University labs and small automation firms need a lightweight collaborative robot arm with six axes, for work in which it touches things and people: guided teaching, polishing, handing over parts. Stiff factory arms are too heavy to carry from bench to bench and cannot be led by hand. The arm is sold through dealers, who also repair it. They show it drawing on paper, so it comes with a holder for a short felt marker.

The maker is a small precision machine shop. At this volume it will not pay for moulds or dies, and two fitters build every arm.

| Need | Target or limit |
|---|---|
| Volume | 100 a year |
| Cost to make | 9,000 euro |
| Payload | 6 kg at full reach, through a working day |
| Reach, shoulder axis to tool face | at least 900 mm |
| Mass with mounting plates and pen holder | at most 15 kg |
| Joint speed | 400°/s in the arm, 600°/s in the wrist |
| Base | turns to face any direction, without winding up its cables |
| Elbow | folds through at least 150° |
| Hand guiding | led by the tool with one hand |
| Power failure | may sink, must not fall freely |
| Switch-on | knows its pose without moving |
| Supply | 48 V DC (39 to 54 V), 20 A, 40 A for a second |
| Surroundings | indoors, dust and splashes, IP54 |
| Safety | ISO 10218-1 |
| Bench | four M8 bolts from below on a 160 mm circle; base plate at most 270 mm across |
| Tool face | ISO 9409-1-50-4-M6 |
| Marker | keeps writing over 4 mm of height change |
| Repair | a dealer changes any lead or joint drive with hand tools |

The designer's answer:

**What 6 kg at arm's length asks**

The worst pose is straight out and level. At 900 mm the payload alone gives 6 × 9.81 × 0.9 = 53 Nm at the shoulder, and the arm's own weight adds roughly half as much again. Hand guiding asks for little friction and little rotor inertia at the output. These needs pull against each other, so the layout has to keep the torque at each motor small.

**Where the elbow's motor goes, and other main choices**

| Choice | Taken | Rejected | Why it loses |
|---|---|---|---|
| Elbow drive | motor on the shoulder axis, toothed belt up the arm | motor in the elbow | the shoulder motor would carry the whole moment, about 80 Nm at 900 mm reach, from a 29 Nm drive |
| | | push rod | with 150° of fold it ends 15° from dead centre, where rod force is 1/sin 15° = 3.9 times as high |
| Gearing | one planetary stage, 10:1 | strain-wave, 100:1 | the rotor's inertia is felt 100 times as strongly |
| | | no gear | the elbow needs 47 Nm; the motor gives 3 |
| Power failure | motor windings shorted, with brakes on shoulder and elbow | holding brakes on all six joints | four more bought units, for joints that bear little weight or none |
| Links | carbon tubes | aluminium tubes of the same size | about 430 g against 245 g |

The elbow motor's housing is fixed to the yoke, so the belt takes the forearm's moment past the shoulder motor.

The links are 412 mm from shoulder to elbow, a 90 mm offset, 458 mm to the wrist and 127.5 mm to the tool face. Full reach is 412 + √(585.5² + 90²) = 1,004 mm.

**Torque, axis by axis**

The arm's own share is an estimate, and the payload's centre is taken at the tool face. At their rating the small drives let it lie (11.5 − 1)/(6 × 9.81) = 178 mm from the wrist axis, 50 mm beyond that face.

| Axis | Needed with 6 kg | Rated / peak |
|---|---|---|
| Base | no weight; 92 Nm turns the payload alone at 92/(6 × 1.0²) = 15 rad/s² | 29 / 92 Nm |
| Shoulder | 6 × 9.81 × 0.412 = 24, plus 18 own = 42 Nm | 29 / 92 Nm |
| Elbow | 6 × 9.81 × 0.592 = 35, plus 12 own = 47 Nm | 28 / 88 Nm |
| Forearm roll, wrist bent 90° | 6 × 9.81 × 0.1275 = 7.5, plus about 1 own | 11.5 / 30 Nm |
| Wrist pitch | the same | 11.5 / 30 Nm |
| Tool roll | holds 6 kg up to 195 mm off its axis | 11.5 / 30 Nm |

- **Reducer:** at peak each large sun tooth takes 9.5/(3 × 0.0042) = 750 N on a 9 mm face, so sun and planets are case-hardened. The teeth's fatigue life at the longer motor's 5.5 Nm has to be worked out.
- **Output bearing:** one crossed-roller bearing, 60 or 50 mm bore, takes load and tipping together.
- **Link faces:** six M4 at 5 kN, friction 0.15 and 17.5 mm radius hold 79 Nm. That covers the small joints. Near a large joint's peak the face can slip until two 4 mm dowels seat, and repeated slip works screws loose. Holding 92 Nm by friction takes 92/(6 × 0.15 × 0.0175) = 5.8 kN a screw, so the screws' grade and the pressure under their heads must be settled before release.
- **Bench:** shoulder and elbow drives at peak tip the base with 92 + 88 = 180 Nm. One M8 alone, 199 mm from the plate's far edge, would see 180/0.199 = 900 N.

**One actuator in two sizes**

Three large units (96 mm across) drive base, shoulder and elbow; three small ones (78 mm) drive the rest. Teeth of 12, 48 and 108 give 1 + 108/12 = 10:1.

The cost aim rules out ground flanks and joint torque sensors. The teeth are cut thin to allow for hardening, and torque is read from motor current.

A 21-tooth pinion on the rotor turns a 20-tooth wheel, and each carries a magnet. The pair repeats after 20 rotor turns, which is two output turns, so the pose is known at switch-on.

**The belt and its tension**

A 21 mm wide 8 mm pitch belt runs on two 22-tooth pulleys of 28 mm pitch radius: 88/0.028 = 3,140 N at peak. Each run is set to 1,600 N.

The drive pulley sits between two ball bearings in the arm's root, which take 1,890 and 1,310 N. The tension therefore closes through the upper arm and hardly loads the actuators. Two eccentric bushes move the elbow axle 2.2 mm either way. Each elbow bearing takes 1,600 N from the belt, and an estimated 2,440 N when the base peaks with 6 kg at full reach, against 4.85 kN at rest.

**Stops for a full turn**

A fixed stop would cost the base part of its circle. A loose ring with a tab, pushed by a pin, lets the base and forearm roll turn ±180° and stops them at 185°.

**Heat at the wrist**

The carbon tube carries little heat away. Two ribbed aluminium drums on the wrist plate expose about 0.029 m². At 10 W/m²K and 40 K that is about 11.5 W, against roughly 38 W lost by a small motor at rated torque. They help; the rest must leave through the drives' housings, so how long the wrist holds its rating is to be tested. In a 25 °C room 40 K makes the drums 65 °C, which can burn the hand that leads the arm. They, and any drive that tests as hot, need a ventilated PA12 guard where a hand can reach, at some loss of cooling, so that test is run with the guards on. Bent 100°, the wrist would bring its last drive within about 4 mm of a drum. Two lugs on the wrist post therefore stop the bracket at 90°, 3° past the joint's range, which leaves 458 − 39 − 402 = 17 mm for the guards. The lead to the wrist pitch drive runs √(28² + 21²) − 29 − 3 = 3 mm from one drum, too near for a guard's wall and its air gap, so a new run for that lead has to be worked out before the guards' shape.

**Pieces, materials and processes**

At 100 a year nothing pays for a mould, so shapes follow turning, milling and powder printing.

| Family | Material | Process | What it asks |
|---|---|---|---|
| Adapter plate, wrist plate, foot, yoke, cheeks, arm root | 6061-T6 | milled | pocket corners a cutter can reach |
| Elbow bracket, wrist post, wrist bracket | 7075-T6 | milled | the same |
| Table plate, collar, housings, caps, bearing rings, tube end, forearm socket | 6061-T6 | turned, some then milled | round forms, holes from few sides |
| Elbow fork, hubs, pulleys, carriers, output discs | 7075-T6 | turned, milled | dowel patterns reamed in one set-up |
| Suns, planets | 16MnCr5 | turned, hobbed, hardened | room for distortion |
| Ring gears | 42CrMo4 | turned, gear-shaped | teeth open at both ends |
| Stop rings | S355 | laser-cut | flat |
| Covers, hoods, cable sleeve, pods | PA12 | powder printed | walls of about 2 mm |
| Pen holder, belt guide | acetal | turned | round |

Bought in: frameless motors, bearings, belt, seals, carbon tubes, magnets, screws, connectors and leads.

**Cables**

Each drive board plugs on to five stator pins, so no wire runs inside an actuator. Power and bus pass from drive to drive in one 6 mm lead. Two leads run through the tubes: a 17 × 8.2 mm plug passes 18 × 9 mm slots, which slit grommets then close.

**Building and repairing it**

1. Build and run in the six actuators; bond the tubes in jigs.
2. Mount base, yoke and near shoulder with the upper arm.
3. Feed the belt down the tube and slide the far shoulder in; the drive pulley's cone opens the loop.
4. Fit bushes and axle, then tension the belt.
5. Add forearm, wrist and pen holder; draw in the leads.

Each actuator leaves as a unit, held by six M3 screws and its output screws. The shoulder's comes out only after the far cheek and drive pulley. The base's screws lie under the yoke, so the arm comes off first.

**Check against the brief**

The model that follows still lacks the longer motors, the brakes and the guards, and no arm may be released without all three.

| Target | Verdict |
|---|---|
| 6 kg all day at full reach | Missed. Shoulder and elbow exceed their rating, so it holds for a minute or two. For hours, by the shoulder motor's rating: (29 − 18)/(9.81 × 0.412) = 2.7 kg. Both joints need a longer motor, rated in its housing at 3.0 × 47/28 = 5.0 Nm and a tenth more for the estimated weights, so 5.5 Nm; its weight rests on the yoke. It must be wound to keep the 31 V at 400°/s, not 31 × 5.5/3.0 = 57 V, so its drive board is to be tested at 5.5/3.0 = 1.8 times the rated current |
| Reach | Met, 1,004 mm |
| Mass | To be weighed. The pieces and leads add up to 13.1 kg or so. The longer motors, now 0.545 kg each, add about 2 × 0.545 × (5.5/3.0 − 1) = 0.9 kg, which leaves 15 − 13.1 − 0.9 = 1.0 kg for their housings, the brakes and the guards. With a solid 26 mm adapter plate it would be 0.6 kg, so four pockets from below take 0.42 kg out of that plate. If the parts to come weigh more than 1.0 kg, the target is missed |
| Speed | To be tested for one joint at a time; 400°/s is 667 rpm at the motor and the wrist's 600°/s is 1,000 rpm, each at an estimated 31 V. Missed when shoulder and elbow turn the same way: the elbow's motor runs at their sum, so together they share 400°/s. A motor wound for twice the speed draws twice the current, so the buyer is asked: may the two share it? |
| Base turn, cables | Met, ±180° with stops |
| Elbow | Met, 170° |
| Hand guiding | To be tested |
| Power failure | Damped, to be tested. With 6 kg the forearm swings down at about 47/21 = 2.2 rad/s, or 130°/s; nobody may stand below. The shoulder and elbow motors need spring-applied brakes, held off only while the drives run, with a hand release to free anyone trapped once the arm is held up. Each must hold at least 1.1 × 47/10 = 5.2 Nm at the motor, with the same tenth for the estimated weights, and more than that to stop an arm that is moving; its place has to be worked out with the longer housing, since the encoder takes the free end of the shaft |
| Pose at switch-on | Met: the magnets tell 720° apart, and the widest drive range, the elbow's, is 200 + 170 = 370° |
| Supply | To be tested; the drives work down to 35 V, and the controller must hold their sum to 20 A, or 40 A for a second |
| IP54 | To be tested; O-rings, lip seals and sealed plugs are fitted |
| ISO 10218-1 | Missed until the brakes and the guards are in, then to be assessed; the lack of holding brakes is the hard point |
| Bench | Met, 238 mm plate with four M8 threads on a 160 mm circle |
| Tool face | Met: four M6 on a 50 mm circle, 63 mm face, 31.5 mm recess, 6 mm pin hole |
| Marker | Met, 5 mm of spring travel |
| Repair | To be tested. Leads draw out and drives unbolt with hand tools, but the shoulder and elbow drives need the belt tensioned again, and each new drive its zero set |
| Cost | Not costed. Served by unground teeth, two actuator sizes, no torque sensors and no moulds; the longer motors in their own housing, the brakes and the guards add to it |

One more trade-off is gear play: 0.065 mm at a 21 mm orbit is 11 minutes of arc, or 3 mm at full reach when the load reverses. Ground teeth would reduce it, at a cost; whether polishing and drawing can bear it stays open until the buyer answers.

design.py (build123d, millimetres) builds the pieces and their assembly, and ends with product, the parts list, where each made piece names the folder of its shop programs. Its other words: bodies: what moves as one, the first standing still; joins: how the copies of a body hold; joints: a tree, each at 0 in the pose drawn; stops: copies that meet at the end of a range; couples: gears, screws, belts and cables; followers: pushed along until they touch; springs: their two ends; cables: drawn only; order: each copy with the way it comes from, and how far; show: about six seconds of the product at work; stands: false if it is held, hung or bolted down; mounted: what a wall, door or bench holds; yearly: how many are made in a year; spec: the ratings, loads, sizes and flows of such a product; drives: what moves each axis; tools: tool points with their payload; tolerances: datums, sizes and fits that matter, by piece. Part 1 of 4:

FILE: design.py
"""Six-axis carbon arm with planetary torque actuators, a belt-driven elbow and a pen holder."""

import math
from dataclasses import dataclass

from build123d import *


# Axes
SHOULDER_HEIGHT = 190
UPPER_ARM = 412
ELBOW_OFFSET = 90  # the forearm's axis passes this far from the elbow's
FOREARM = 458
BASE_TURN, SHOULDER_LEAN, ELBOW_BEND, WRIST_BEND = 27, 40, 81, 44
ELBOW_RANGE, OVERRUN = 170, 5  # the base and the forearm meet their stops this far past half a turn

# Fasteners and fits
CLEAR = {3: 3.4, 4: 4.5, 5: 5.5, 6: 6.6}
CORE = {3: 2.5, 4: 3.3, 5: 4.2, 6: 5, 8: 6.8}
COUNTERBORE = {3: (6, 3.2), 4: (7.5, 4.2), 6: (11, 8.2)}
RUN_ON = 2  # a tap drill goes this far past the thread
LEAD_IN = 0.4
CUTTER_CORNER, NECK_RADIUS = 6.5, 10  # inside corners of deep pockets, and where a ring grows from its stem
SLIP, PRESS, GLUE = 0.04, 0.03, 0.1  # on the diameter, taken on the shaft
TIGHT = 0.015  # a ball bearing's pressed ring has this much interference
PIN_GRIP = 0.02  # the hole that holds an m6 pin is reamed this much under size
PIN_ROOM = 0.03  # the holes that slip over a set of such pins are reamed this much over size
NIP = 0.02  # an output bearing's two seats are faced this much under its measured width, so that both rings are clamped

# Sizes that both actuators share; z = 0 is the mounting face, the output points to +z
SUN_TEETH, PLANET_TEETH, RING_TEETH = 12, 48, 108
RATIO = 1 + RING_TEETH // SUN_TEETH
SHIFT, PRESSURE_ANGLE = 0.3, 20
# The teeth of sun and ring are this much thin, and those of the planets, which move most in the quench. A planet has 0.07 or more of radial
# room each way, and the output 11 or 12 minutes of arc, of which the quench takes back 1 or 2
BACKLASH, PLANET_BACKLASH = 0.02, 0.045
REGISTER, REGISTER_EDGE = 1.2, 0.3  # a spigot on each face of the ring gear centres it in the housing, and the bearing ring on it
RING_FLOOR = 0.8  # it closes the ring gear's pockets toward the partition, and so keeps the grease out of them
RETAINER, NOSE_HEIGHT = 2.5, 4
SHOULDER = 1.5  # behind the output bearing
CLAMP_SEAT, CLAMP_SCREW = 0.8, 10  # the screws that draw the output disc and the carrier on to the bearing's inner ring
PIN, NEEDLE, WASHER, WASHER_OD, END_PLAY = 6, 10, 0.5, 12, 0.1
PIN_POSITION = 0.02  # the zone of each planet pin's hole, in the carrier, the cage and the output disc
CAGE_HOLE = PIN + 0.02  # the cage props the pins' far ends, so it fits them more closely than the disc
CAGE_PLATE, CARRIER_FLOOR, CARRIER_BORE, PLANET_HUB = 3, 2.5, 20, 12.5
PARTITION, PARTITION_DEPTH, PARTITION_RIM, PARTITION_BOSS, SHAFT_SEAL = 1, 3.7, 0.6, 14, 2  # it keeps the grease out of the motor
HUB_DISC, HUB_LIP, HUB_RECESS, OVERHANG = 2.3, 1.5, 1.5, 2.5
BALL_WIDTH, BALL_DEPTH, BALL_LIP, STUB, STUB_LENGTH = 5, 11, 11.7, 4, 6
MAGNET, MAGNET_HEIGHT, MAGNET_GAP = 6, 2.5, 2
WHEEL_MAGNET, WHEEL_CUP = 4, (7, 2)  # the wheel is a cup of soft steel round a small magnet, and shields the rotor's sensor from it
# A pinion on the rotor turns a wheel with one tooth less. Their two magnets repeat after just two turns of the output, so they tell its angle
# without homing, however far it was turned without power
COUNTER_MODULE, PINION_TEETH, WHEEL_TEETH, COUNTER_FACE, COUNTER_BACKLASH = 0.5, 21, 20, 4, 0.05
PINION_HUB, WHEEL_ROOM, WHEEL_DEPTH, WHEEL_BEARING, WHEEL_RELIEF = 7.5, 12.5, 6.5, (3, 7, 3), 5  # 683
WHEEL_AT = (-COUNTER_MODULE * (PINION_TEETH + WHEEL_TEETH) / 2, 0)
MOUNT_ANGLES, CASE_ANGLES, DOWEL_ANGLES = range(0, 360, 60), (30, 150, 270), (90, 210)
PLANET_ANGLES, POST_ANGLES, KEY_ANGLES, VENT_ANGLES = (30, 150, 270), (90, 210, 330), (90, 210), range(-120, 180, 60)
CASE_DOWEL, CASE_DOWEL_DEPTH, CASE_THREAD = 3, 4, 9
WALL_POCKET, WALL_POCKET_DEPTH = 3.3, 9  # in the housing's rim, between its screws
OUTPUT_RADIUS, PILOT, PILOT_LENGTH, KEY, KEY_DEPTH = 17.5, 24, 2, 4, 5
PIN_HOLE, KEY_HOLE, CASE_DOWEL_HOLE = PIN + PIN_ROOM, KEY + PIN_ROOM, CASE_DOWEL + PIN_ROOM
BOARD, BOARD_THICKNESS, BOARD_GAP, BOARD_RADIUS, BOARD_ANGLES, BOARD_BOSS = 66, 1.6, 3, 28, (0, 120, 240), 7
BOARD_TURN, FET_ROW, PHASE_PITCH, LEAD_AT, THERMISTOR_HOLES = 30, -14, 12.5, (2, -26), [(-6.3, -29), (-2.3, -29)]
PHASE_PIN, THERMISTOR_PIN = (2, 2.9, 3.6, 4.5), (1, 1.9, 2.2, 3.2)  # the stator's terminals: pin, hole in the board, insulating post, hole in the housing
RECEPTACLE = 4  # sprung contacts in the board take the pins
STANDOFF, STANDOFF_STUD, CAP_SCREW = 10, 5, 6
PAD_SIZE, BRAKE_AT, BRAKE_ROOM = (38, 5, 3.5), -3, (4, 1.2)  # under the row of transistors; the brake's three lie on that side of the board
CORD, CORD_GROOVE, SEAL_GRIP = 1.5, 2, 0.2
RIB_GROOVE, RIB_PITCH, RIB_DEPTH = 3, 4.5, 4.5
CAP_SKIRT, CAP_WALL_END, CAP_HEIGHT, CAP_DISH, CAP_DISH_INSIDE = 5, 9.5, 14.5, 1.6, 34
CAP_SEAM = 0.4  # the cap seats on its standoffs, whatever the board's thickness
WINDOW, WINDOW_DISC, WINDOW_THICKNESS, WINDOW_HOLE = 28, 27.6, 1.5, 22
SOCKET, SOCKET_MOUTH, SOCKET_ANGLES = (5.5, 14.5, 13), (4, 12.5, 7), (202, 158)  # XT30 (2+2): height, width, length
SOCKET_PINS, SOLDER_PLAY = [(11, -4.5, 2), (11.6, 4.8, 0.7), (9.2, 4.8, 0.7), (11, 0.5, 2)], 0.3  # plus, the bus pair, minus: behind the mouth, sideways, diameter
PORT, PLUG_RIM, PLUG_BEAD, PLUG_FLANGE = (16, 7.2), 1.5, 0.4, 2.5  # the cap's opening, which the plug seals
ELBOW_BODY, ELBOW_STEM, PLUG_HEIGHT, PLUG_BOOT, SUPPLY_PLUG, SUPPLY_TAILS = 10, 6, 7, 11, 14, 4
SLIM_PLUG, SLIM_RIM = 8, 0.5  # each lead that runs through a tube has a straight plug of 17 x 8.2 at one end, and is drawn in by it


@dataclass(frozen=True)
class Size:
    """One size of actuator."""

    name: str
    outside: float
    bolt_radius: float
    motor_room: float
    module: float
    face: float
    planet_hole: tuple  # diameter, radius
    planet_web: tuple  # bore of the rim, thickness
    ring_slot: tuple  # they lighten the ring gear and the bearing ring between the screws: length, width, radius
    register: float  # the ring gear's spigot in the bearing ring
    roller: tuple  # crossed-roller bearing: bore, outside, width
    seal: tuple  # lip seal: bore, outside
    nose: float
    cheek: float  # thickness of the ring that the actuator is screwed to
    boss: float  # the output's face
    clamp: tuple  # screws in the output disc: radius, number
    carrier_pocket: tuple  # diameter, radius
    shaft: float  # in its bearings; it is 0.5 thicker in the hub and 1 in the seal
    ball: float  # outside of the rotor's bearings
    hub_boss: float
    sleeve: float
    vent: tuple  # holes in the sleeve: diameter, radius
    stator: float
    magnets: tuple  # rotor ring: bore, outside
    stack: float
    ribs: int
    post_radius: float
    crown: tuple  # cap: diameter of the flat top, radius of the shoulder
    dish: float
    lengths: tuple  # planet pin, cage screw, case dowel, case screw, mounting screw

    orbit = property(lambda s: s.module * (SUN_TEETH + PLANET_TEETH) / 2)
    output = property(lambda s: s.cheek + 1)
    roller_back = property(lambda s: -RETAINER - s.roller[2])
    gear_front = property(lambda s: s.roller_back - SHOULDER)
    planet_front = property(lambda s: s.gear_front - WASHER - END_PLAY)
    front = property(lambda s: s.gear_front - s.face - 1)
    ring_front = property(lambda s: s.gear_front - REGISTER)
    ring_back = property(lambda s: s.front - REGISTER)
    rebate = property(lambda s: s.motor_room + 2 * PARTITION_RIM)
    cage_floor = property(lambda s: s.planet_front - s.face - END_PLAY - WASHER)
    cage_back = property(lambda s: s.cage_floor - CAGE_PLATE)
    cage = property(lambda s: 2 * s.post_radius + 9)
    cage_bore = property(lambda s: 2 * s.orbit - WASHER_OD - 1)
    planet_room = property(lambda s: s.module * (PLANET_TEETH + 2) + 1)
    shaft_seal = property(lambda s: (s.shaft + 1, s.shaft + 5))
    partition = property(lambda s: s.front - PARTITION_DEPTH)
    sun_back = property(lambda s: s.partition + 0.3)
    hub_front = property(lambda s: s.partition - PARTITION - 0.5)
    hub_seat = property(lambda s: s.hub_front - HUB_RECESS)
    hub_back = property(lambda s: s.hub_front - HUB_DISC)
    stack_front = property(lambda s: s.front - 11)
    stack_back = property(lambda s: s.stack_front - s.stack)
    floor = property(lambda s: s.stack_back - OVERHANG - 1)
    back = property(lambda s: s.floor - CAP_SKIRT)
    ball_back = property(lambda s: s.back + BALL_DEPTH)
    ball_front = property(lambda s: s.ball_back + 2 * BALL_WIDTH)
    cord_bore = property(lambda s: s.outside - 6)
    cap_bore = property(lambda s: s.cord_bore + 1.6 * CORD)
    board_room = property(lambda s: s.outside - 10)
    cap_top = property(lambda s: s.back - CAP_HEIGHT)


LARGE = Size("Large", outside=96, bolt_radius=45, motor_room=84, module=0.7, face=9, planet_hole=(6.2, 10.2), planet_web=(28, 3), ring_slot=(16.2, 6, 43.5), register=79,
             roller=(60, 76, 8), seal=(64, 72), nose=76, cheek=6, boss=46, clamp=(26.5, 12), carrier_pocket=(11, 18.5), shaft=6, ball=15, hub_boss=12, sleeve=48,
             vent=(12, 16), stator=76, magnets=(77, 83), stack=25, ribs=6, post_radius=23, crown=(72, 17), dish=67, lengths=(26, 16, 30, 30, 30))
SMALL = Size("Small", outside=78, bolt_radius=36, motor_room=66, module=0.6, face=6, planet_hole=(4.6, 9), planet_web=(24, 2.5), ring_slot=(12, 3.3, 35.9), register=67.2,
             roller=(50, 66, 8), seal=(54, 60), nose=64, cheek=6, boss=50, clamp=(21, 6), carrier_pocket=(7, 16), shaft=5, ball=14, hub_boss=11, sleeve=36,
             vent=(7, 12.5), stator=59, magnets=(60, 65), stack=15, ribs=4, post_radius=20.5, crown=(68, 7), dish=65, lengths=(22, 12, 26, 25, 30))


@dataclass(frozen=True)
class TurnStop:
    """A loose ring round an output. A pin in the link carries its tab from one end of a notch to the other, so the joint stops just past a full turn."""

    bore: float
    outside: float
    tab: tuple  # width, reach
    pin: tuple  # diameter, radius, length
    floor: float  # of the notch, over the actuator's mounting face

    swing = property(lambda t: OVERRUN + math.degrees(math.asin((t.tab[0] + t.pin[0]) / 2 / t.pin[1])))
    seat = property(lambda t: t.floor + 0.15)


STOP_RING, STOP_ANGLE, STOP_CORNER = 2.66, 330, 3
BASE_STOP = TurnStop(bore=LARGE.boss + 0.4, outside=62, tab=(10, 46), pin=(5, 35, 16), floor=NOSE_HEIGHT)  # its pin runs through the yoke's rib
ROLL_STOP = TurnStop(bore=42.4, outside=51, tab=(7, 38), pin=(4, 29, 14), floor=SMALL.output)

# Base
TABLE_PLATE, TABLE_THICKNESS = 238, 8
BENCH_RADIUS, BENCH_ANGLES = 80, range(0, 360, 90)  # four M8 threads for the bench's bolts
ADAPTER, ADAPTER_THICKNESS, ADAPTER_CORNER, ADAPTER_BORE, ADAPTER_BOLTS = 175, 26, 20, 104, 70
ADAPTER_POCKET, ADAPTER_POCKET_AT = (25, 80, 20), 69.5  # four from below, between the bolts: width, length, depth
FOOT, FOOT_THICKNESS, FOOT_CORNER, FOOT_BORE, FOOT_BOLTS, FOOT_THREAD = 125, 8, 12, 106, 52, 14
FOOT_NOTCH = (21, 4.5)  # under each plug of the base: width, depth
FOOT_TOP = TABLE_THICKNESS + ADAPTER_THICKNESS + FOOT_THICKNESS
BASE_FACE = 114
COLLAR, COLLAR_BORE, COLLAR_WAIST, COLLAR_WINDOW = 124, 108, 116, 66
COLLAR_LEGS, COLLAR_BAND, COLLAR_WAIST_END = BASE_FACE - FOOT_TOP, 8, 20
LEG_RADIUS, LEG_ANGLES, LEG_THREAD = 58, [a + side for a in range(45, 360, 90) for side in (-5, 5)], 10

# Shoulder
YOKE_FACE = BASE_FACE + LARGE.output
YOKE, YOKE_THICKNESS, YOKE_RIB, YOKE_RIB_HEIGHT, YOKE_WIDTH = 124, 6, 9, 8, 84
YOKE_WEB, YOKE_POCKETS = 2.5, (26, 45, 21)  # pockets under the arm's root: from and to in radius, half width
BUFFER, BUFFER_HEIGHT, BUFFER_AT = 15, 10, 54.5  # the upper arm's collar lands on them 3 degrees past its range
ROOT, ROOT_WIDTH = 72, 68
YOKE_GAP = ROOT_WIDTH + 2
CHEEK, CHEEK_SCREWS, CHEEK_DOWELS = 108, (-25, -9, 9, 25), (-37, 37)
CHEEK_FOOT = SHOULDER_HEIGHT - YOKE_FACE - YOKE_THICKNESS
ROOT_TOP, ROOT_BORE, ROOT_FLOOR, ROOT_SHOULDERS = 42, 64.5, 5, (21.5, 18)  # its corners are cut away beyond these
# The drive pulley runs in the arm's root on a bearing each side of the belt. So the belt's 3200 N close through the upper arm,
# 1310 N on the far bearing and 1890 N on the near one, and pass neither the actuators nor the cheeks
ROOT_BEARING, NEAR_BEARING = (50, 65, 7), (45, 58, 7)  # 61810 and 61809, which bear 6.8 and 6.1 kN at rest
NEAR_SEAT, NEAR_LIP, JOURNAL_PLAY = -17, 55, 0.02  # the near one is pressed into the root, and the pulley's journal slides into it with anti-fretting paste
NEAR_END = NEAR_SEAT - NEAR_BEARING[2]
ROOT_FLOAT = 0.5  # its outer ring slides, since the two output bearings fix the arm and the pulley sideways
ROOT_SEAT = ROOT_WIDTH / 2 - ROOT_BEARING[2] - 1 - ROOT_FLOAT
ROOT_SCREWS, ROOT_KEYS, ROOT_THREAD = [(x, y) for x in (-16, 16) for y in (-21, 21)], [(0, -20), (0, 20)], 9
COVER, COVER_WALL, COVER_SCREWS = 104, 2, (-8, 8)
SHOULDER_TIE_AT = -31  # on the near actuator: it anchors the base's cable loop

# Upper arm
UPPER_TUBE, TUBE_WALL, TUBE_GLUE = 71, 1.5, 0.3
UPPER_SPIGOT, UPPER_BORE, UPPER_BOND = UPPER_TUBE - 2 * TUBE_WALL - TUBE_GLUE, 65.5, 85
END_COLLAR, END_COLLAR_FROM, END_FLOOR = 76, 59, 5
UPPER_TUBE_FROM, UPPER_TUBE_TO = 72, 356
CABLE = 6
CABLE_SLOT, GROMMET, GROMMET_FLANGE = (18, 9), 12, (21, 12)  # a slim plug passes each slot, and a slit grommet then closes it round the lead
END_HOLE_AT = 65
# Poly Chain GT Carbon 8MGT-1000-21. It pulls 1000 N at the elbow's rated torque and 3140 N at its peak, on eleven teeth
PULLEY_TEETH, BELT_PITCH, BELT_WIDTH, BELT_BACK, BELT_PITCH_LINE = 22, 8, 21, 2.5, 0.8
BELT_LENGTH = 2 * UPPER_ARM + PULLEY_TEETH * BELT_PITCH
PULLEY = round(PULLEY_TEETH * BELT_PITCH / math.pi - 2 * BELT_PITCH_LINE, 2)
GROOVE_DEPTH, GROOVE_RADIUS, GROOVE_FLARE, GROOVE_TIP, TOOTH_PLAY = 3.55, 2.3, 12, 0.9, 0.04  # the 8MGT groove, from arcs and lines
PULLEY_WIDTH, PULLEY_BORE, PULLEY_CONE, PULLEY_LAND = 21.6, 27, 3.2, 4  # the drive pulley's cone opens the belt's loop as it slides in
PULLEY_WINDOW, PULLEY_WINDOW_RADIUS, JOURNAL_BORE = 6, 18, 24
PULLEY_HUB_NECK, PULLEY_HUB_BORES, BELT_FLANGE, BELT_FLANGE_THICKNESS = 43, (21, 24), 60, 1.5
BELT_GUIDE_BORE, BELT_GUIDE_PLAY = 56, 0.5  # a plastic ring faces the hub's flange, and the belt runs between them
BELT_WINDOW, BELT_WINDOW_CORNER = (62, 29), 5

# Elbow
FORK, FORK_WIDTH, FORK_GAP, FORK_FLOOR, FORK_END, FORK_PLATE = 80, 64, 44, -42, 28, 4
FORK_FROM = UPPER_TUBE_TO - UPPER_ARM
FORK_WINDOW = (63, 35, 8.5)
FORK_HOLE_AT = 10  # the cable leaves at 45 degrees, where the near cheek rises from the floor
# A forked spanner turns both bushes together, to the same tick, until the belt's runs carry 1600 N; four ticks move the axle 2.2 either way
ECCENTRIC, BUSH, BUSH_FLANGE, BUSH_FLATS, BUSH_RIM, BUSH_LIP, BUSH_POINTER = 2.5, 40, 46, 41, 3.5, 28.5, 2
TICK, TICK_AT, TICK_DEPTH, TICK_ANGLES = (3, 0.8), 25.2, 0.3, range(120, 241, 15)  # on the side where the cheek's flat reaches past the flange
AXLE, AXLE_BORE, AXLE_COLLAR, AXLE_HEXAGON, AXLE_HEAD_HEIGHT, AXLE_THREAD = 20, 16, 23.5, 24, 4.5, 7
AXLE_BEARING, RING_RELIEF = (20, 32, 10), 0.5  # 3804, which bears 4.85 kN at rest; what clamps its inner ring stands off the outer
AXLE_END = FORK_WIDTH / 2 + BUSH_RIM
LEGS_WIDTH, LEG_END, LEG_TOP, LEG_TOP_ENDS, BRIDGE = 43, 34, 50, (2, 32), 43
LEG_ROOM, LEG_BAND = 0.08, 0.03  # the pulley slips between the legs, and its screws draw them in; gap and pulley each stray by the band at most
STOP_PIN, STOP_PIN_LENGTH, STOP_AT, STOP_SLEEVE, STOP_SLEEVE_LENGTH = 6, 14, 30, 12, 5.5  # a padded pin in each cheek
STOP_TRACK, STOP_TRACK_FROM, STOP_TRACK_CORNER, STOP_LEAD = 22.5, 16, 5, 14.5  # its track in each leg ends 3 degrees past the range
ROLL_FACE, ROLL_RING, SMALL_RING = 15, 10, 84
GUARD_AT, GUARD_OUTSIDE, GUARD_HEIGHT, GUARD_FOOT, GUARD_THREAD = 36, 42, 36, 5, 8
GUARD_INSIDE, GUARD_WALL, GUARD_WIDTH, GUARD_KEY, GUARD_PLAY, GUARD_RISE = 31.2, 2.5, 20.4, 9, 0.3, 1.5  # the hood over the pulley

# Forearm
FORE_TUBE, FORE_TUBE_FROM, FORE_TUBE_TO = 50, 56, 342
ROLL_HUB_FROM = ROLL_FACE + SMALL.output
ROLL_HUB_BORE, ROLL_HUB_NECK, ROLL_HUB_FLANGE, ROLL_HUB_FLOOR = 21, 3.5, 6, 5
SOCKET_FROM = ROLL_HUB_FROM + ROLL_HUB_NECK + ROLL_HUB_FLANGE
SOCKET_FLANGE, SOCKET_FLANGE_THICKNESS, SOCKET_SCREW_RADIUS = 70, 4, 31
SOCKET_OUTSIDE, SOCKET_CHAMBER, SOCKET_END, SOCKET_HOLE_AT = 53, 47, 122, 46  # under the sleeve
SLEEVE, SLEEVE_NECK, SLEEVE_FROM, SLEEVE_TO, SLEEVE_SCREW_AT, TIES_AT = 68, 62, 46, 148, 51, (137, 144)
SLEEVE_BOSS, SLEEVE_BOSS_AT, SLEEVE_BOSS_WIDTH, SLEEVE_BOSS_EYE = 34, (-35, 82), 30, 12
FORE_SPIGOT, FORE_BORE, FORE_BOND, SPIGOT_FLANGE, SPIGOT_FLOOR = FORE_TUBE - 2 * TUBE_WALL - TUBE_GLUE, 44.5, 60, 4, 7

# Wrist
PLATE_FROM, PLATE_THICKNESS = FORE_TUBE_TO + SPIGOT_FLANGE, 6
PLATE_TO = PLATE_FROM + PLATE_THICKNESS
PLATE_PILOT, WRIST_SCREWS, WRIST_KEYS = 22, [(0, -16.5), (0, 16.5)], [(-9, -15), (9, 15)]
SPIGOT_WAY, SPIGOT_FUNNEL = CABLE_SLOT[0], 3  # it leads the slim plug out of the tube
DRUM, DRUM_AT, DRUM_LENGTH, DRUM_BORE, DRUM_SEAT, DRUM_END, DRUM_RIBS = 58, 45, 50, 51, 1, 2, (8, 18, 28, 38)
PLATE_WIDTH, PLATE_WEB, PLATE_WAY, PLATE_WAY_AT = DRUM + 4, 3, 12, (45, -14)
DRUM_SPACER = PLATE_THICKNESS - PLATE_WEB + DRUM_LENGTH - DRUM_END
POD_WIDTH, POD_FROM, POD_TO, POD_WALL, POD_LENGTHS = 50, 14, 66, 2, (30, 62)
PITCH_FACE = 33
POST_WIDTH, POST_FOOT, POST_TOE, POST_RIB, POST_NECK, POST_RIB_END = 28, 8, -22, 2.5, 404, 416  # between the drums
WRIST_RANGE, WRIST_STOP = 87, 12  # two lugs of this height on the post meet the bracket's sides at 90 degrees, 3 past the range
BRACKET_FACE, BRACKET_THICKNESS, BRACKET_WIDTH = PITCH_FACE + SMALL.output, 9, 46
BRACKET_BOSS, BRACKET_CORNER, BRACKET_SLOT, BRACKET_SLOT_AT = 4, 5, (66, 24), 64
TOOL_FACE = 111
FLANGE_FROM = TOOL_FACE + SMALL.output
FLANGE, FLANGE_THICKNESS, FLANGE_RECESS, FLANGE_RECESS_DEPTH = 63, 9.5, 31.5, 6  # ISO 9409-1-50-4-M6
FLANGE_RADIUS, FLANGE_ANGLES, FLANGE_DOWEL, FLANGE_DOWEL_ANGLE, FLANGE_THREAD = 25, range(0, 360, 90), 6, 45, 8
PEN_DISC, PEN, PEN_LENGTH, PEN_WASHER = 6, 27, 64, 1.6
PEN_SPIGOT, PEN_JOINT, PEN_THREAD, PEN_THREAD_LENGTH = 3, 44, 22, 8  # the nose screws off to change the marker
PEN_BORE, PEN_MOUTH, PEN_TIP, PEN_PLAY, PEN_TRAVEL = 18, 8, 70, 0.15, 5  # the marker slides inside
PEN_SPRING, PEN_WIRE, PEN_COILS, PEN_SPRING_FREE, PEN_SPRING_FITTED = 12, 0.7, 5, 22, 15  # it presses on the paper with 2.3 to 4 N


# ---------------------------------------------------------------- helpers
def polar(radius, angle):
    return radius * math.cos(math.radians(angle)), radius * math.sin(math.radians(angle))


def ring(radius, angles):
    return [polar(radius, a) for a in angles]


def path_of(profile):
    """A turned piece's outline. A corner is (r, z) or (r, z, chamfer); a lone number is the radius of an arc to the next corner."""
    corners = [p for p in profile if isinstance(p, tuple)]
    path = []
    for p in profile:
        if isinstance(p, tuple) and len(p) == 3:
            k = corners.index(p)
            here = Vector(p[:2])
            path += [here + (Vector(q[:2]) - here).normalized() * p[2] for q in (corners[k - 1], corners[(k + 1) % len(corners)])]
        else:
            path.append(Vector(p) if isinstance(p, tuple) else p)
    return path


def section(profile):
    path = path_of(profile)
    with BuildSketch(Plane.XZ) as sketch:
        with BuildLine():
            for k, p in enumerate(path):
                after = path[(k + 1) % len(path)]
                if not isinstance(p, Vector):
                    RadiusArc(path[k - 1], after, p)
                elif isinstance(after, Vector):
                    Line(p, after)
        make_face()
    return sketch.sketch


def annulus(bore, outside, z0, z1, edge=0):
    corners = [(bore / 2, z0), (outside / 2, z0), (outside / 2, z1), (bore / 2, z1)]
    return [(r, z, edge) if edge and r else (r, z) for r, z in corners]


def drill(points, d, start, end, plane=Plane.XY):
    """Round holes along the plane's normal, between two heights."""
    with Locations(*[plane.location * Pos(x, y, (start + end) / 2) for x, y in points]):
        Cylinder(d / 2, abs(end - start), mode=Mode.SUBTRACT)


def tap(points, d, start, depth, plane=Plane.XY):
    """Blind threads; depth is signed."""
    drill(points, d, start, start + depth, plane)
    drill(points, CORE[d], start, start + depth + math.copysign(RUN_ON, depth), plane)


def counterbore(points, d, start, end, plane=Plane.XY):
    """Clearance holes for cap screws whose heads sink in at start."""
    across, deep = COUNTERBORE[d]
    drill(points, CLEAR[d], start, end, plane)
    drill(points, across, start, start + math.copysign(deep, end - start), plane)


def lead_in(point, d, mouth, way, plane=Plane.XY):
    """The chamfer at the mouth of a bore that runs on in the direction way."""
    radii = (d / 2 + LEAD_IN, d / 2)[::way]
    with Locations(plane.location * Pos(*point, mouth + way * LEAD_IN / 2)):
        Cone(*radii, LEAD_IN, mode=Mode.SUBTRACT)


def oblong(size, z, plane=Plane.XY):
    """A slot's outline, long along the plane's y."""
    with BuildSketch(plane.offset(z)) as sketch:
        SlotOverall(*size, rotation=90)
    return sketch.sketch


def pilot(d, start, way, plane=Plane.XY):
    """A centring spigot on the plane's origin."""
    r = (d - SLIP) / 2
    shape = section([(0, start), (r, start), (r, start + way * PILOT_LENGTH, LEAD_IN), (0, start + way * PILOT_LENGTH)])
    revolve(plane.location * shape, Axis(plane.origin, plane.z_dir))


def actuator_seat(s, plane=Plane.XY, thickness=0):
    """What an actuator is screwed to: the bore for its nose, its screws, room for its own screws' heads, and its dowels."""
    top = thickness or s.cheek
    drill([(0, 0)], s.nose, 0, top, plane)
    lead_in((0, 0), s.nose, 0, 1, plane)
    drill(ring(s.bolt_radius, MOUNT_ANGLES), CLEAR[3], 0, top, plane)
    drill(ring(s.bolt_radius, MOUNT_ANGLES), COUNTERBORE[3][0], s.cheek - COUNTERBORE[3][1], top, plane)
    drill(ring(s.bolt_radius, CASE_ANGLES), COUNTERBORE[3][0], 0, top, plane)
    drill(ring(s.bolt_radius, DOWEL_ANGLES), CASE_DOWEL_HOLE, 0, top, plane)


OUTPUT_SCREWS, OUTPUT_KEYS = ring(OUTPUT_RADIUS, MOUNT_ANGLES), ring(OUTPUT_RADIUS, KEY_ANGLES)


def output_holes(thickness, plane=Plane.XY):
    """The holes of a link that sits on an actuator's output."""
    drill(OUTPUT_SCREWS, CLEAR[4], 0, thickness, plane)
    drill(OUTPUT_KEYS, KEY_HOLE, 0, thickness, plane)


def stop_notch(stop, plane=Plane.XY):
    """The room in which a stop ring's tab swings."""
    width, reach = stop.tab
    side = [Vector(x, width / 2).rotate(Axis.Z, stop.swing) for x in (0, 2 * reach)]
    with BuildSketch(plane.offset(stop.floor)) as notch:
        Polygon(*((p.X, -p.Y) for p in side), *((p.X, p.Y) for p in side[::-1]), rotation=STOP_ANGLE, align=None)
        Circle(reach + 0.5, mode=Mode.INTERSECT)
        fillet(notch.vertices().sort_by_distance((0, 0, 0))[-2:], STOP_CORNER)
    return notch.sketch


def radial(d, z, angles):
    """Planes on a round wall: z points outward, x along the wall's axis."""
    return [Plane((*polar(d / 2, a), z), x_dir=(0, 0, 1), z_dir=(*polar(1, a), 0)) for a in angles]


def square(half):
    return [(x, y) for x in (-half, half) for y in (-half, half)]


def tangent(point, centre, radius, side):
    """Where a line from the point touches the circle."""
    dx, dy = point[0] - centre[0], point[1] - centre[1]
    x, y = polar(radius, math.degrees(math.atan2(dy, dx) + side * math.acos(radius / math.hypot(dx, dy))))
    return centre[0] + x, centre[1] + y


def involute(module, teeth, shift, thicker, root, tip):
    """Flanks of a spur wheel as (root, foot, middle, tip) points, two a tooth; root and tip are in modules from the pitch circle."""
    alpha, pitch = math.radians(PRESSURE_ANGLE), module * teeth / 2
    base, inner, outer = pitch * math.cos(alpha), pitch + (shift - root) * module, pitch + (shift + tip) * module
    half = (module * (math.pi / 2 + 2 * shift * math.tan(alpha)) + thicker) / (2 * pitch) + math.tan(alpha) - alpha

    def point(r, k, side):
        roll = math.acos(min(base / r, 1))
        return polar(r, 360 * k / teeth + side * math.degrees(half - math.tan(roll) + roll))

    foot = base if base > inner + 0.2 * module else inner
    return [[point(r, k, side) for r in (inner, foot, (foot + outer) / 2, outer)][::-side] for k in range(teeth) for side in (-1, 1)]


def toothed(flanks, z):
    with BuildSketch(Plane.XY.offset(z)) as sketch:
        edges = []
        for k, flank in enumerate(flanks):
            points = list(dict.fromkeys(flank))
            arc, straight = (points[-3:], points[:-2]) if k % 2 == 0 else (points[:3], points[2:])
            edges.append(Edge.make_three_point_arc(*arc))
            if len(straight) == 2:
                edges.append(Edge.make_line(*straight))
            edges.append(Edge.make_line(flank[-1], flanks[(k + 1) % len(flanks)][0]))
        add(Face(Wire(edges)))
    return sketch.sketch


# ---------------------------------------------------------------- actuator, made pieces
def board_plane(s):
    """The drive board's underside; its parts stand toward the cap."""
    return Plane(Pos(0, 0, s.back) * Rot(180, 0, 0) * Rot(0, 0, BOARD_TURN))


BOARD_HOLES = ring(BOARD_RADIUS, [a - BOARD_TURN for a in BOARD_ANGLES])
LEAD_HOLES = [(LEAD_AT[0] + k * PHASE_PITCH, LEAD_AT[1]) for k in (-1, 0, 1)]
TERMINALS = [(LEAD_HOLES, PHASE_PIN), (THERMISTOR_HOLES, THERMISTOR_PIN)]


def housing_profile(s):
    r, room, seat, lip = s.outside / 2, s.motor_room / 2, (s.ball - TIGHT) / 2, BALL_LIP / 2
    ribs = []
    for k in reversed(range(s.ribs)):
        z = s.front - CASE_THREAD - RUN_ON - 1 - k * RIB_PITCH
        ribs += [(r, z - RIB_GROOVE), (r - RIB_DEPTH, z - RIB_GROOVE), (r - RIB_DEPTH, z), (r, z)]
    spigot, groove, rim = (s.cap_bore - GLUE) / 2, s.floor - 1.5, s.ring_back - PARTITION + NIP
    return [(lip, s.back), (spigot, s.back, 0.6), (spigot, groove - CORD_GROOVE), (s.cord_bore / 2, groove - CORD_GROOVE), (s.cord_bore / 2, groove), (spigot, groove),
            (spigot, s.floor), (r, s.floor, LEAD_IN), *ribs, (r, s.front, LEAD_IN), (s.rebate / 2, s.front, 0.2), (s.rebate / 2, rim), (room, rim), (room, s.stack_front),
            (s.sleeve / 2 - 1.5, s.stack_front), (s.sleeve / 2 - 1.5, s.ball_front), (seat, s.ball_front, LEAD_IN), (seat, s.ball_back), (lip, s.ball_back)]


WHEEL_STEPS = [(WHEEL_ROOM, WHEEL_DEPTH), (WHEEL_BEARING[1] + SLIP, WHEEL_DEPTH + WHEEL_BEARING[2]), (WHEEL_RELIEF, WHEEL_DEPTH + WHEEL_BEARING[2] + 0.5)]


def rim_slots(s, length, width, radius):
    with BuildSketch(Plane.XY.offset(s.front)) as slots:
        with PolarLocations(radius, 12, 15):
            SlotOverall(length, width, rotation=90)
    return slots.sketch


def make_housing(s):
    with BuildPart() as part:
        revolve(section(housing_profile(s)), Axis.Z)
        seat, shoulder = (s.sleeve - GLUE) / 2, s.sleeve / 2 + 1.5
        revolve(section([(seat - LEAD_IN, s.stack_front), (seat, s.stack_front - LEAD_IN), (seat, s.stack_back), (shoulder, s.stack_back), (shoulder, s.floor),
                         (s.motor_room / 2, s.floor), (s.motor_room / 2, s.stack_front)]), Axis.Z, mode=Mode.SUBTRACT)
        with BuildSketch(Plane.XY.offset(s.back)) as room:
            Circle(s.board_room / 2)
            with PolarLocations((BOARD_RADIUS + s.outside / 2) / 2, 3):
                SlotCenterToCenter(s.outside / 2 - BOARD_RADIUS, BOARD_BOSS, mode=Mode.SUBTRACT)
            fillet([v for v in room.vertices() if abs(math.hypot(v.X, v.Y) - s.board_room / 2) < 0.01], 3)
        extrude(amount=BOARD_GAP, mode=Mode.SUBTRACT)
        tap(ring(s.bolt_radius, [*MOUNT_ANGLES, *CASE_ANGLES]), 3, s.front, -CASE_THREAD)
        drill(ring(s.bolt_radius, DOWEL_ANGLES), CASE_DOWEL - PIN_GRIP, s.front, s.front - CASE_DOWEL_DEPTH - 1)
        extrude(rim_slots(s, s.ring_slot[0] - 1, WALL_POCKET, s.bolt_radius - 0.1), -WALL_POCKET_DEPTH, mode=Mode.SUBTRACT)
        drill(ring(BOARD_RADIUS, BOARD_ANGLES), 3, s.back, s.floor)
        drill(ring(s.vent[1], VENT_ANGLES), s.vent[0], s.back + BOARD_GAP + 2, s.ball_front)
        for holes, (*_, clear) in TERMINALS:
            drill(holes, clear, 0, s.back - s.stack_back, board_plane(s))
        for d, depth in WHEEL_STEPS:
            drill([WHEEL_AT], d, s.back, s.back + depth)
    return part.part


def partition_profile(s):
    r, boss, seat, lip = (s.motor_room - GLUE) / 2, PARTITION_BOSS / 2, s.shaft_seal[1] / 2, s.shaft_seal[0] / 2 + 0.75
    under, end, rim, ledge = s.partition - PARTITION, s.partition - SHAFT_SEAL - 0.5, r + PARTITION_RIM - 0.1, s.ring_back - PARTITION
    return [(lip, end), (boss, end, 0.3), (boss, under), (r, under, LEAD_IN), (r, ledge), (rim, ledge), (rim, s.ring_back),
            (r - PARTITION, s.ring_back), (r - PARTITION, s.partition), (seat, s.partition, 0.3), (seat, s.partition - SHAFT_SEAL), (lip, s.partition - SHAFT_SEAL)]


def make_partition(s):
    """With the two lip seals it shuts in the gears, which run in semi-fluid synthetic grease, NLGI 00, a third full. It is set in sealant, and the ring gear's spigot clamps its rim all round."""
    with BuildPart() as part:
        revolve(section(partition_profile(s)), Axis.Z)
    return part.part


def hub_profile(s):
    lip, boss, bore, nose, recess = (s.magnets[0] - GLUE) / 2, s.hub_boss / 2, (s.shaft + 0.5) / 2, s.shaft / 2 + 1.4, PARTITION_BOSS / 2 + 0.5
    return [(bore, s.ball_front, 0.3), (nose, s.ball_front), (nose, s.ball_front + 0.5), (boss, s.ball_front + 0.5), (boss, s.hub_back - 4.5), (recess + 2, s.hub_back - 1),
            (recess + 2, s.hub_back), (lip, s.hub_back), (lip, s.hub_back + HUB_LIP), (s.magnets[1] / 2, s.hub_back + HUB_LIP), (s.magnets[1] / 2, s.hub_front),
            (recess, s.hub_front), (recess, s.hub_seat), (bore, s.hub_seat, 0.1)]


def make_rotor_hub(s):
    with BuildPart() as part:
        revolve(section(hub_profile(s)), Axis.Z)
        drill(hub_windows(s), hub_window(s), s.hub_back, s.hub_front + 1)
    return part.part


def hub_window(s):
    return s.sleeve / 3


def hub_windows(s):
    return ring(s.magnets[0] * 0.3, MOUNT_ANGLES)


def sun_profile(s, stock=0.0):
    """The hub's seat is knurled, and the hub is pressed on up to the seal's land."""
    tip, seat, end = s.module * (SUN_TEETH / 2 + 1 + SHIFT), (s.shaft + 0.5 + PRESS) / 2, s.ball_back - STUB_LENGTH
    stub, journal, land = (d / 2 + stock for d in (STUB + PRESS, s.shaft, s.shaft_seal[0]))
    return [(0, end), (stub, end, 0.3), (stub, s.ball_back + 0.2), (journal, s.ball_back + 0.2, 0.2), (journal, s.ball_front + 0.2), (seat, s.ball_front + 0.6), (seat, s.hub_seat),
            (land, s.hub_seat), (land, s.sun_back), (tip, s.sun_back), (tip, s.planet_front + 0.2, 0.3), (0, s.planet_front + 0.2)]


def make_sun_shaft(s):
    with BuildPart() as part:
        revolve(section(sun_profile(s)), Axis.Z)
        with BuildSketch(Plane.XY.offset(s.sun_back)):
            Circle(s.hub_boss)
            add(toothed(involute(s.module, SUN_TEETH, SHIFT, -BACKLASH, 1.25, 1.1), 0), mode=Mode.SUBTRACT)
        extrude(amount=-s.sun_back, mode=Mode.SUBTRACT)
    return part.part


def planet_holes(s):
    return ring(s.planet_hole[1], range(0, 360, 45))


def make_planet(s):
    with BuildPart() as part:
        extrude(toothed(involute(s.module, PLANET_TEETH, -SHIFT, -PLANET_BACKLASH, 1.25, 1), 0), s.face, dir=(0, 0, 1))
        drill([(0, 0)], NEEDLE, 0, s.face)
        lead_in((0, 0), NEEDLE, s.face, -1)
        rim, web = s.planet_web
        for z in (0, (s.face + web) / 2):
            revolve(section(annulus(PLANET_HUB, rim, z, z + (s.face - web) / 2)), Axis.Z, mode=Mode.SUBTRACT)
        drill(planet_holes(s), s.planet_hole[0], 0, s.face)
    return part.part


def ring_flanks(s):
    return involute(s.module, RING_TEETH, -SHIFT, BACKLASH, 0.95, 1.25)


def case_holes(s, z0, z1):
    drill(ring(s.bolt_radius, [*MOUNT_ANGLES, *CASE_ANGLES]), CLEAR[3], z0, z1)
    drill(ring(s.bolt_radius, DOWEL_ANGLES), CASE_DOWEL_HOLE, z0, z1)


def ring_gear_profile(s):
    """The blank, bored just under the teeth's tips."""
    r, back, front, bore = s.outside / 2, (s.rebate - SLIP) / 2, (s.register - SLIP) / 2, s.module * (RING_TEETH / 2 - 1 - SHIFT) - 0.1
    relief, top = s.motor_room / 2 - PARTITION, s.gear_front - END_PLAY
    return [(bore, s.front), (relief, s.front), (relief, s.ring_back), (back, s.ring_back, REGISTER_EDGE), (back, s.front), (r, s.front, LEAD_IN), (r, s.ring_front, LEAD_IN),
            (front, s.ring_front), (front, top, REGISTER_EDGE), (bore, top)]


def make_ring_gear(s):
    with BuildPart() as part:
        revolve(section(ring_gear_profile(s)), Axis.Z)
        case_holes(s, s.front, s.gear_front)
        extrude(Pos(0, 0, RING_FLOOR) * rim_slots(s, *s.ring_slot), -s.front, mode=Mode.SUBTRACT)
        extrude(toothed(ring_flanks(s), s.ring_back), s.gear_front - s.ring_back, dir=(0, 0, 1), mode=Mode.SUBTRACT)
    return part.part


def carrier_profile(s):
    seat, shoulder, spigot, lip, top = s.roller[0] / 2, (s.roller[0] + s.roller[2] - 1) / 2, (PILOT - SLIP) / 2, s.roller_back + NIP, PILOT_LENGTH - RETAINER
    return [(0, s.gear_front), (shoulder, s.gear_front, 0.3), (shoulder, lip), (seat, lip), (seat, -RETAINER, LEAD_IN), (spigot, -RETAINER), (spigot, top, LEAD_IN),
            (CARRIER_BORE / 2, top), (CARRIER_BORE / 2, s.gear_front + CARRIER_FLOOR), (0, s.gear_front + CARRIER_FLOOR)]


def pin_end(s):
    return s.cage_back + s.lengths[0]


def cage_seat(s):
    return s.cage_back + COUNTERBORE[3][1]


def clamp_screws(s):
    radius, count = s.clamp
    return ring(radius, range(15, 360, 360 // count))


def make_carrier(s):
    """Its shoulder stands behind the whole of the output bearing's inner ring."""
    with BuildPart() as part:
        revolve(section(carrier_profile(s)), Axis.Z)
        drill(ring(s.orbit, PLANET_ANGLES), PIN - PIN_GRIP, s.gear_front, -RETAINER)
        drill([*clamp_screws(s), *ring(s.post_radius, POST_ANGLES)], 3, s.gear_front, -RETAINER)
        drill(ring(s.carrier_pocket[1], MOUNT_ANGLES), s.carrier_pocket[0], s.gear_front + CARRIER_FLOOR, -RETAINER)
    return part.part


def output_profile(s, front):
    """An output disc, up to the seal's land; front is the outline beyond it."""
    return [(PILOT / 2, -RETAINER, LEAD_IN), (s.seal[0] / 2, -RETAINER, 0.5), *front]


def disc_profile(s):
    return output_profile(s, [(s.seal[0] / 2, NOSE_HEIGHT, LEAD_IN), (s.boss / 2, NOSE_HEIGHT), (s.boss / 2, s.output, LEAD_IN), (PILOT / 2, s.output, LEAD_IN)])


def clamp_holes(s, top):
    """The screws hold an output disc on its carrier; the planets' pins run on into it, clock it, and take what torque the clamped faces don't."""
    drill(clamp_screws(s), CLEAR[3], -RETAINER, CLAMP_SEAT)
    drill(clamp_screws(s), COUNTERBORE[3][0], CLAMP_SEAT, top)
    drill(ring(s.orbit, PLANET_ANGLES), PIN_HOLE, -RETAINER, pin_end(s) + 0.3)


def make_output_disc(s):
    with BuildPart() as part:
        revolve(section(disc_profile(s)), Axis.Z)
        clamp_holes(s, s.output)
        drill(OUTPUT_SCREWS, 4, -RETAINER, s.output)
        drill(OUTPUT_KEYS, KEY - PIN_GRIP, s.output, s.output - KEY_DEPTH - 1)
    return part.part


def cage_profile(s):
    r, bore = s.cage / 2, s.cage_bore / 2
    return [(bore, s.cage_back), (r, s.cage_back, LEAD_IN), (r, s.gear_front), (bore, s.gear_front)]


def make_cage(s):
    """The counter-carrier: it holds the far ends of the planets' pins, and its three posts stand between the planets."""
    with BuildPart() as part:
        revolve(section(cage_profile(s)), Axis.Z)
        with BuildSketch(Plane.XY.offset(s.cage_floor)):
            with Locations(*ring(s.orbit, PLANET_ANGLES)):
                Circle(s.planet_room / 2)
            Circle(s.post_radius - 5)
            with PolarLocations(s.orbit + s.planet_room / 4, 3, PLANET_ANGLES[0]):
                Rectangle(s.planet_room / 2, s.planet_room)
        extrude(amount=-s.cage_floor, mode=Mode.SUBTRACT)
        drill(ring(s.orbit, PLANET_ANGLES), CAGE_HOLE, s.cage_back, s.cage_floor)
        counterbore(ring(s.post_radius, POST_ANGLES), 3, s.cage_back, s.gear_front)
    return part.part


def bearing_ring_profile(s):
    r, seat, lip = s.outside / 2, s.roller[1] / 2, s.roller_back + NIP
    return [(seat - 2, s.gear_front), (s.register / 2, s.gear_front), (s.register / 2, s.ring_front, 0.2), (r, s.ring_front, LEAD_IN), (r, -RETAINER, LEAD_IN),
            (seat, -RETAINER, LEAD_IN), (seat, lip), (seat - 2, lip)]


def make_bearing_ring(s):
    with BuildPart() as part:
        revolve(section(bearing_ring_profile(s)), Axis.Z)
        case_holes(s, s.ring_front, -RETAINER)
        extrude(rim_slots(s, *s.ring_slot), -s.front, mode=Mode.SUBTRACT)
    return part.part


def retainer_profile(s):
    r, nose, seat = s.outside / 2, (s.nose - SLIP) / 2, s.seal[1] / 2
    return [(seat - 0.6, -RETAINER), (r, -RETAINER, LEAD_IN), (r, 0, LEAD_IN), (nose, 0), (nose, NOSE_HEIGHT, LEAD_IN), (seat, NOSE_HEIGHT, LEAD_IN), (seat, -1), (seat - 0.6, -1)]


def make_retainer(s):
    with BuildPart() as part:
        revolve(section(retainer_profile(s)), Axis.Z)
        case_holes(s, -RETAINER, 0)
    return part.part


def counter_tip(teeth):
    return COUNTER_MODULE * (teeth / 2 + 1)


def pinion_profile():
    tip, pocket, end = counter_tip(PINION_TEETH), (MAGNET + GLUE) / 2, BALL_DEPTH - MAGNET_GAP
    return [(pocket, 0), (tip, 0), (tip, COUNTER_FACE), (PINION_HUB / 2, COUNTER_FACE), (PINION_HUB / 2, end), (STUB / 2, end, 0.3), (STUB / 2, MAGNET_HEIGHT), (pocket, MAGNET_HEIGHT)]


def wheel_profile():
    tip, pocket, stub, seat = counter_tip(WHEEL_TEETH), (WHEEL_MAGNET + GLUE) / 2, (WHEEL_BEARING[0] - SLIP) / 2, WHEEL_DEPTH - MAGNET_GAP
    cup, depth = WHEEL_CUP[0] / 2, WHEEL_CUP[1]
    return [(cup, 0), (tip, 0), (tip, COUNTER_FACE), (stub + 0.6, COUNTER_FACE), (stub + 0.6, seat), (stub, seat), (stub, seat + WHEEL_BEARING[2], 0.3), (0, seat + WHEEL_BEARING[2]),
            (0, MAGNET_HEIGHT), (pocket, MAGNET_HEIGHT), (pocket, depth), (cup, depth)]


def make_counter_gear(profile, teeth):
    with BuildPart() as part:
        revolve(section(profile), Axis.Z)
        with BuildSketch():
            Circle(WHEEL_ROOM)
            add(toothed(involute(COUNTER_MODULE, teeth, 0, -COUNTER_BACKLASH, 1.25, 1.1), 0), mode=Mode.SUBTRACT)
        extrude(amount=COUNTER_FACE, mode=Mode.SUBTRACT)
    return part.part


def make_encoder_pinion():
    return make_counter_gear(pinion_profile(), PINION_TEETH)

def make_encoder_wheel():
    return make_counter_gear(wheel_profile(), WHEEL_TEETH)


def cap_profile(s):
    r, bore, ceiling = s.outside / 2, s.cap_bore / 2, s.back - BOARD_THICKNESS - STANDOFF
    return [(WINDOW_HOLE / 2, s.cap_top + WINDOW_THICKNESS), (WINDOW / 2, s.cap_top + WINDOW_THICKNESS), (WINDOW / 2, s.cap_top, 0.3), (s.crown[0] / 2, s.cap_top), -s.crown[1],
            (r, s.back - CAP_WALL_END), (r, s.floor - CAP_SEAM, LEAD_IN), (bore, s.floor - CAP_SEAM, 0.6), (bore, s.back - CAP_WALL_END + 0.5), (bore - 4.5, ceiling), (WINDOW_HOLE / 2, ceiling)]


def socket_planes(s, d):
    """On the axes of an actuator's two sockets, at that diameter."""
    return radial(d, s.back - BOARD_THICKNESS - SOCKET[0] / 2, SOCKET_ANGLES)


def make_cap(s):
    with BuildPart() as part:
        revolve(section(cap_profile(s)), Axis.Z)
        inner, outer, floor, corner = CAP_DISH_INSIDE / 2, s.dish / 2, s.cap_top + CAP_DISH, 1.5
        revolve(section([(inner, s.cap_top), (outer, s.cap_top), (outer, floor - corner), -corner, (outer - corner, floor), (inner + corner, floor), -corner, (inner, floor - corner)]),
                Axis.Z, mode=Mode.SUBTRACT)
        drill(ring(BOARD_RADIUS, BOARD_ANGLES), CLEAR[3], s.cap_top, s.back)
        with BuildSketch(*socket_planes(s, s.outside)):
            SlotOverall(*PORT, rotation=90)
        extrude(amount=-4, mode=Mode.SUBTRACT)
    return part.part


def make_window():
    with BuildPart() as part:
        revolve(section(annulus(0, WINDOW_DISC, 0, WINDOW_THICKNESS)), Axis.Z)
    return part.part


def on_board(angle, x, y=0):
    """A point that is given along and across a direction of the housing, as it lies on the board."""
    return tuple(Vector(x, y).rotate(Axis.Z, -angle - BOARD_TURN))[:2]


def make_drive_board():
    with BuildPart() as part:
        Cylinder(BOARD / 2, BOARD_THICKNESS, align=(Align.CENTER, Align.CENTER, Align.MIN))
        drill(BOARD_HOLES, 3.2, 0, BOARD_THICKNESS)
        for holes, (_, d, *_) in TERMINALS:
            drill(holes, d, 0, BOARD_THICKNESS)
        for behind, side, d in SOCKET_PINS:
            drill([on_board(a, BOARD / 2 - behind, side) for a in SOCKET_ANGLES], d + SOLDER_PLAY, 0, BOARD_THICKNESS)
    return part.part


def make_stop_ring(stop):
    width, reach = stop.tab
    with BuildPart() as part:
        with BuildSketch() as outline:
            Circle(stop.outside / 2)
            RectangleRounded(reach, width, STOP_CORNER, align=(Align.MIN, Align.CENTER))
            fillet([v for v in outline.vertices() if abs(math.hypot(v.X, v.Y) - stop.outside / 2) < 0.01 and v.X > 0], 1)
            Circle(stop.bore / 2, mode=Mode.SUBTRACT)
        extrude(amount=STOP_RING)
    return part.part


# ---------------------------------------------------------------- base and shoulder
def table_profile():
    return [(0, 0), (TABLE_PLATE / 2, 0, 0.5), (TABLE_PLATE / 2, TABLE_THICKNESS, 0.5), (0, TABLE_THICKNESS)]


def make_table_plate():
    with BuildPart() as part:
        revolve(section(table_profile()), Axis.Z)
        drill(square(ADAPTER_BOLTS), 6, 0, TABLE_THICKNESS)
        drill(ring(BENCH_RADIUS, BENCH_ANGLES), 8, 0, TABLE_THICKNESS)
    return part.part


def make_adapter_plate():
    with BuildPart() as part:
        with BuildSketch():
            RectangleRounded(ADAPTER, ADAPTER, ADAPTER_CORNER)
            Circle(ADAPTER_BORE / 2, mode=Mode.SUBTRACT)
        extrude(amount=ADAPTER_THICKNESS)
        with BuildSketch():
            with PolarLocations(ADAPTER_POCKET_AT, 4):
                RectangleRounded(*ADAPTER_POCKET[:2], CUTTER_CORNER)
        extrude(amount=ADAPTER_POCKET[2], mode=Mode.SUBTRACT)
        counterbore(square(ADAPTER_BOLTS), 6, ADAPTER_THICKNESS, 0)
        tap(square(FOOT_BOLTS), 6, ADAPTER_THICKNESS, -FOOT_THREAD)
    return part.part


def make_foot():
    with BuildPart() as part:
        with BuildSketch():
            RectangleRounded(FOOT, FOOT, FOOT_CORNER)
            Circle(FOOT_BORE / 2, mode=Mode.SUBTRACT)
        extrude(amount=FOOT_THICKNESS)
        with BuildSketch(Plane.XY.offset(FOOT_THICKNESS)):
            for angle in SOCKET_ANGLES:
                Rectangle(FOOT, FOOT_NOTCH[0], rotation=angle + 90, align=(Align.MIN, Align.CENTER))
        extrude(amount=-FOOT_NOTCH[1], mode=Mode.SUBTRACT)
        drill(square(FOOT_BOLTS), CLEAR[6], 0, FOOT_THICKNESS)
        counterbore(ring(LEG_RADIUS, LEG_ANGLES), 4, 0, FOOT_THICKNESS)
    return part.part


def collar_profile():
    r, waist, bore = COLLAR / 2, COLLAR_WAIST / 2, COLLAR_BORE / 2
    return [(bore, -COLLAR_LEGS, LEAD_IN), (r, -COLLAR_LEGS, LEAD_IN), (r, -COLLAR_WAIST_END), (waist, -COLLAR_WAIST_END), (waist, -COLLAR_BAND), (r, -COLLAR_BAND),
            (r, LARGE.cheek, 1.5), (LARGE.nose / 2, LARGE.cheek), (LARGE.nose / 2, 0, LEAD_IN), (bore, 0)]


def make_base_collar():
    with BuildPart() as part:
        revolve(section(collar_profile()), Axis.Z)
        with BuildSketch(Plane.XY.offset(-COLLAR_BAND)):
            Rectangle(COLLAR + 2, COLLAR_WINDOW)
            Rectangle(COLLAR_WINDOW, COLLAR + 2)
        extrude(amount=-COLLAR_LEGS, mode=Mode.SUBTRACT)
        actuator_seat(LARGE)
        extrude(stop_notch(BASE_STOP), LARGE.cheek, dir=(0, 0, 1), mode=Mode.SUBTRACT)
        tap(ring(LEG_RADIUS, LEG_ANGLES), 4, -COLLAR_LEGS, LEG_THREAD)
    return part.part


CHEEK_SCREW_HEIGHT = YOKE_THICKNESS + YOKE_RIB_HEIGHT / 2
YOKE_PIN, BUFFERS = polar(BASE_STOP.pin[1], STOP_ANGLE - 90), ring(BUFFER_AT, (0, 180))


def make_yoke():
    with BuildPart() as part:
        with BuildSketch():
            Circle(YOKE / 2)
        extrude(amount=YOKE_THICKNESS)
        with BuildSketch(Plane.XY.offset(YOKE_THICKNESS)):
            with GridLocations(0, YOKE_GAP - YOKE_RIB, 1, 2):
                RectangleRounded(YOKE_WIDTH, YOKE_RIB, 2)
        extrude(amount=YOKE_RIB_HEIGHT)
        with BuildSketch(Plane.XY.offset(YOKE_WEB)) as pockets:
            inner, outer, half = YOKE_POCKETS
            Circle(outer)
            Circle(inner, mode=Mode.SUBTRACT)
            Rectangle(YOKE, 2 * half, mode=Mode.INTERSECT)
            fillet(pockets.vertices(), 5)
        extrude(amount=YOKE_THICKNESS, mode=Mode.SUBTRACT)
        pilot(PILOT, 0, -1)
        output_holes(YOKE_THICKNESS)
        drill([(x, CHEEK_SCREW_HEIGHT) for x in CHEEK_SCREWS], 4, -YOKE_GAP / 2, YOKE_GAP / 2, Plane.XZ)
        drill([(x, CHEEK_SCREW_HEIGHT) for x in CHEEK_DOWELS], KEY - PIN_GRIP, -YOKE_GAP / 2, YOKE_GAP / 2, Plane.XZ)
        drill([YOKE_PIN], BASE_STOP.pin[0] - PIN_GRIP, 0, YOKE_THICKNESS + YOKE_RIB_HEIGHT)
        drill(BUFFERS, 4, 0, YOKE_THICKNESS)
    return part.part


CHEEK_HOLES, CHEEK_KEYS = ([(-CHEEK_FOOT + YOKE_RIB_HEIGHT / 2, y) for y in row] for row in (CHEEK_SCREWS, CHEEK_DOWELS))


def make_shoulder_cheek():
    with BuildPart() as part:
        with BuildSketch():
            Circle(CHEEK / 2)
            toe = (-CHEEK_FOOT, YOKE_WIDTH / 2)
            x, y = tangent(toe, (0, 0), CHEEK / 2, -1)
            Polygon((x, y), toe, (toe[0], -toe[1]), (x, -y), align=None)
        extrude(amount=LARGE.cheek)
        actuator_seat(LARGE)
        drill(CHEEK_HOLES, CLEAR[4], 0, LARGE.cheek)
        drill(CHEEK_KEYS, KEY_HOLE, 0, LARGE.cheek)
    return part.part


def across(y):
    """The plane of a joint that turns about y: its normal is +y, its x the link's z."""
    return Plane((0, y, 0), x_dir=(0, 0, 1), z_dir=(0, 1, 0))


ROOT_UNDERSIDE = Plane((0, 0, -ROOT / 2), x_dir=(1, 0, 0), z_dir=(0, 0, -1))


def make_arm_root():
    half = ROOT_WIDTH / 2
    with BuildPart() as part:
        with BuildSketch(across(-ROOT_SHOULDERS[1])):
            Circle(ROOT / 2)
            Rectangle(ROOT_TOP, ROOT, align=(Align.MIN, Align.CENTER))
        extrude(amount=2 * ROOT_SHOULDERS[1])
        with BuildSketch(across(-half)) as ends:
            Circle(ROOT / 2)
            Rectangle(ROOT_TOP, 2 * ROOT_SHOULDERS[0], align=(Align.MIN, Align.CENTER))
            fillet([v for v in ends.vertices() if 0 < v.X < ROOT_TOP - 1 and abs(v.Y) > 1], NECK_RADIUS)
        extrude(amount=ROOT_WIDTH)
        pilot(PILOT, 0, -1, across(-half))
        drill([(0, 0)], NEAR_LIP, -half + ROOT_FLOOR, half, across(0))
        drill([(0, 0)], NEAR_BEARING[1] - TIGHT, NEAR_END, half, across(0))
        drill([(0, 0)], ROOT_BORE, NEAR_SEAT, half, across(0))
        lead_in((0, 0), NEAR_BEARING[1] - TIGHT, NEAR_SEAT, -1, across(0))
        drill([(0, 0)], ROOT_BEARING[1], ROOT_SEAT, half, across(0))
        lead_in((0, 0), ROOT_BEARING[1], half, -1, across(0))
        with BuildSketch():
            RectangleRounded(*BELT_WINDOW, BELT_WINDOW_CORNER)
        extrude(amount=ROOT_TOP, mode=Mode.SUBTRACT)
        output_holes(ROOT_FLOOR, across(-half))
        tap(ROOT_SCREWS, 5, ROOT_TOP, -ROOT_THREAD)
        drill(ROOT_KEYS, KEY - PIN_GRIP, ROOT_TOP, ROOT_TOP - KEY_DEPTH - 1)
        drill([(0, y) for y in COVER_SCREWS], 3, -7, 1, ROOT_UNDERSIDE)
    return part.part


COVER_LUG = 4.5
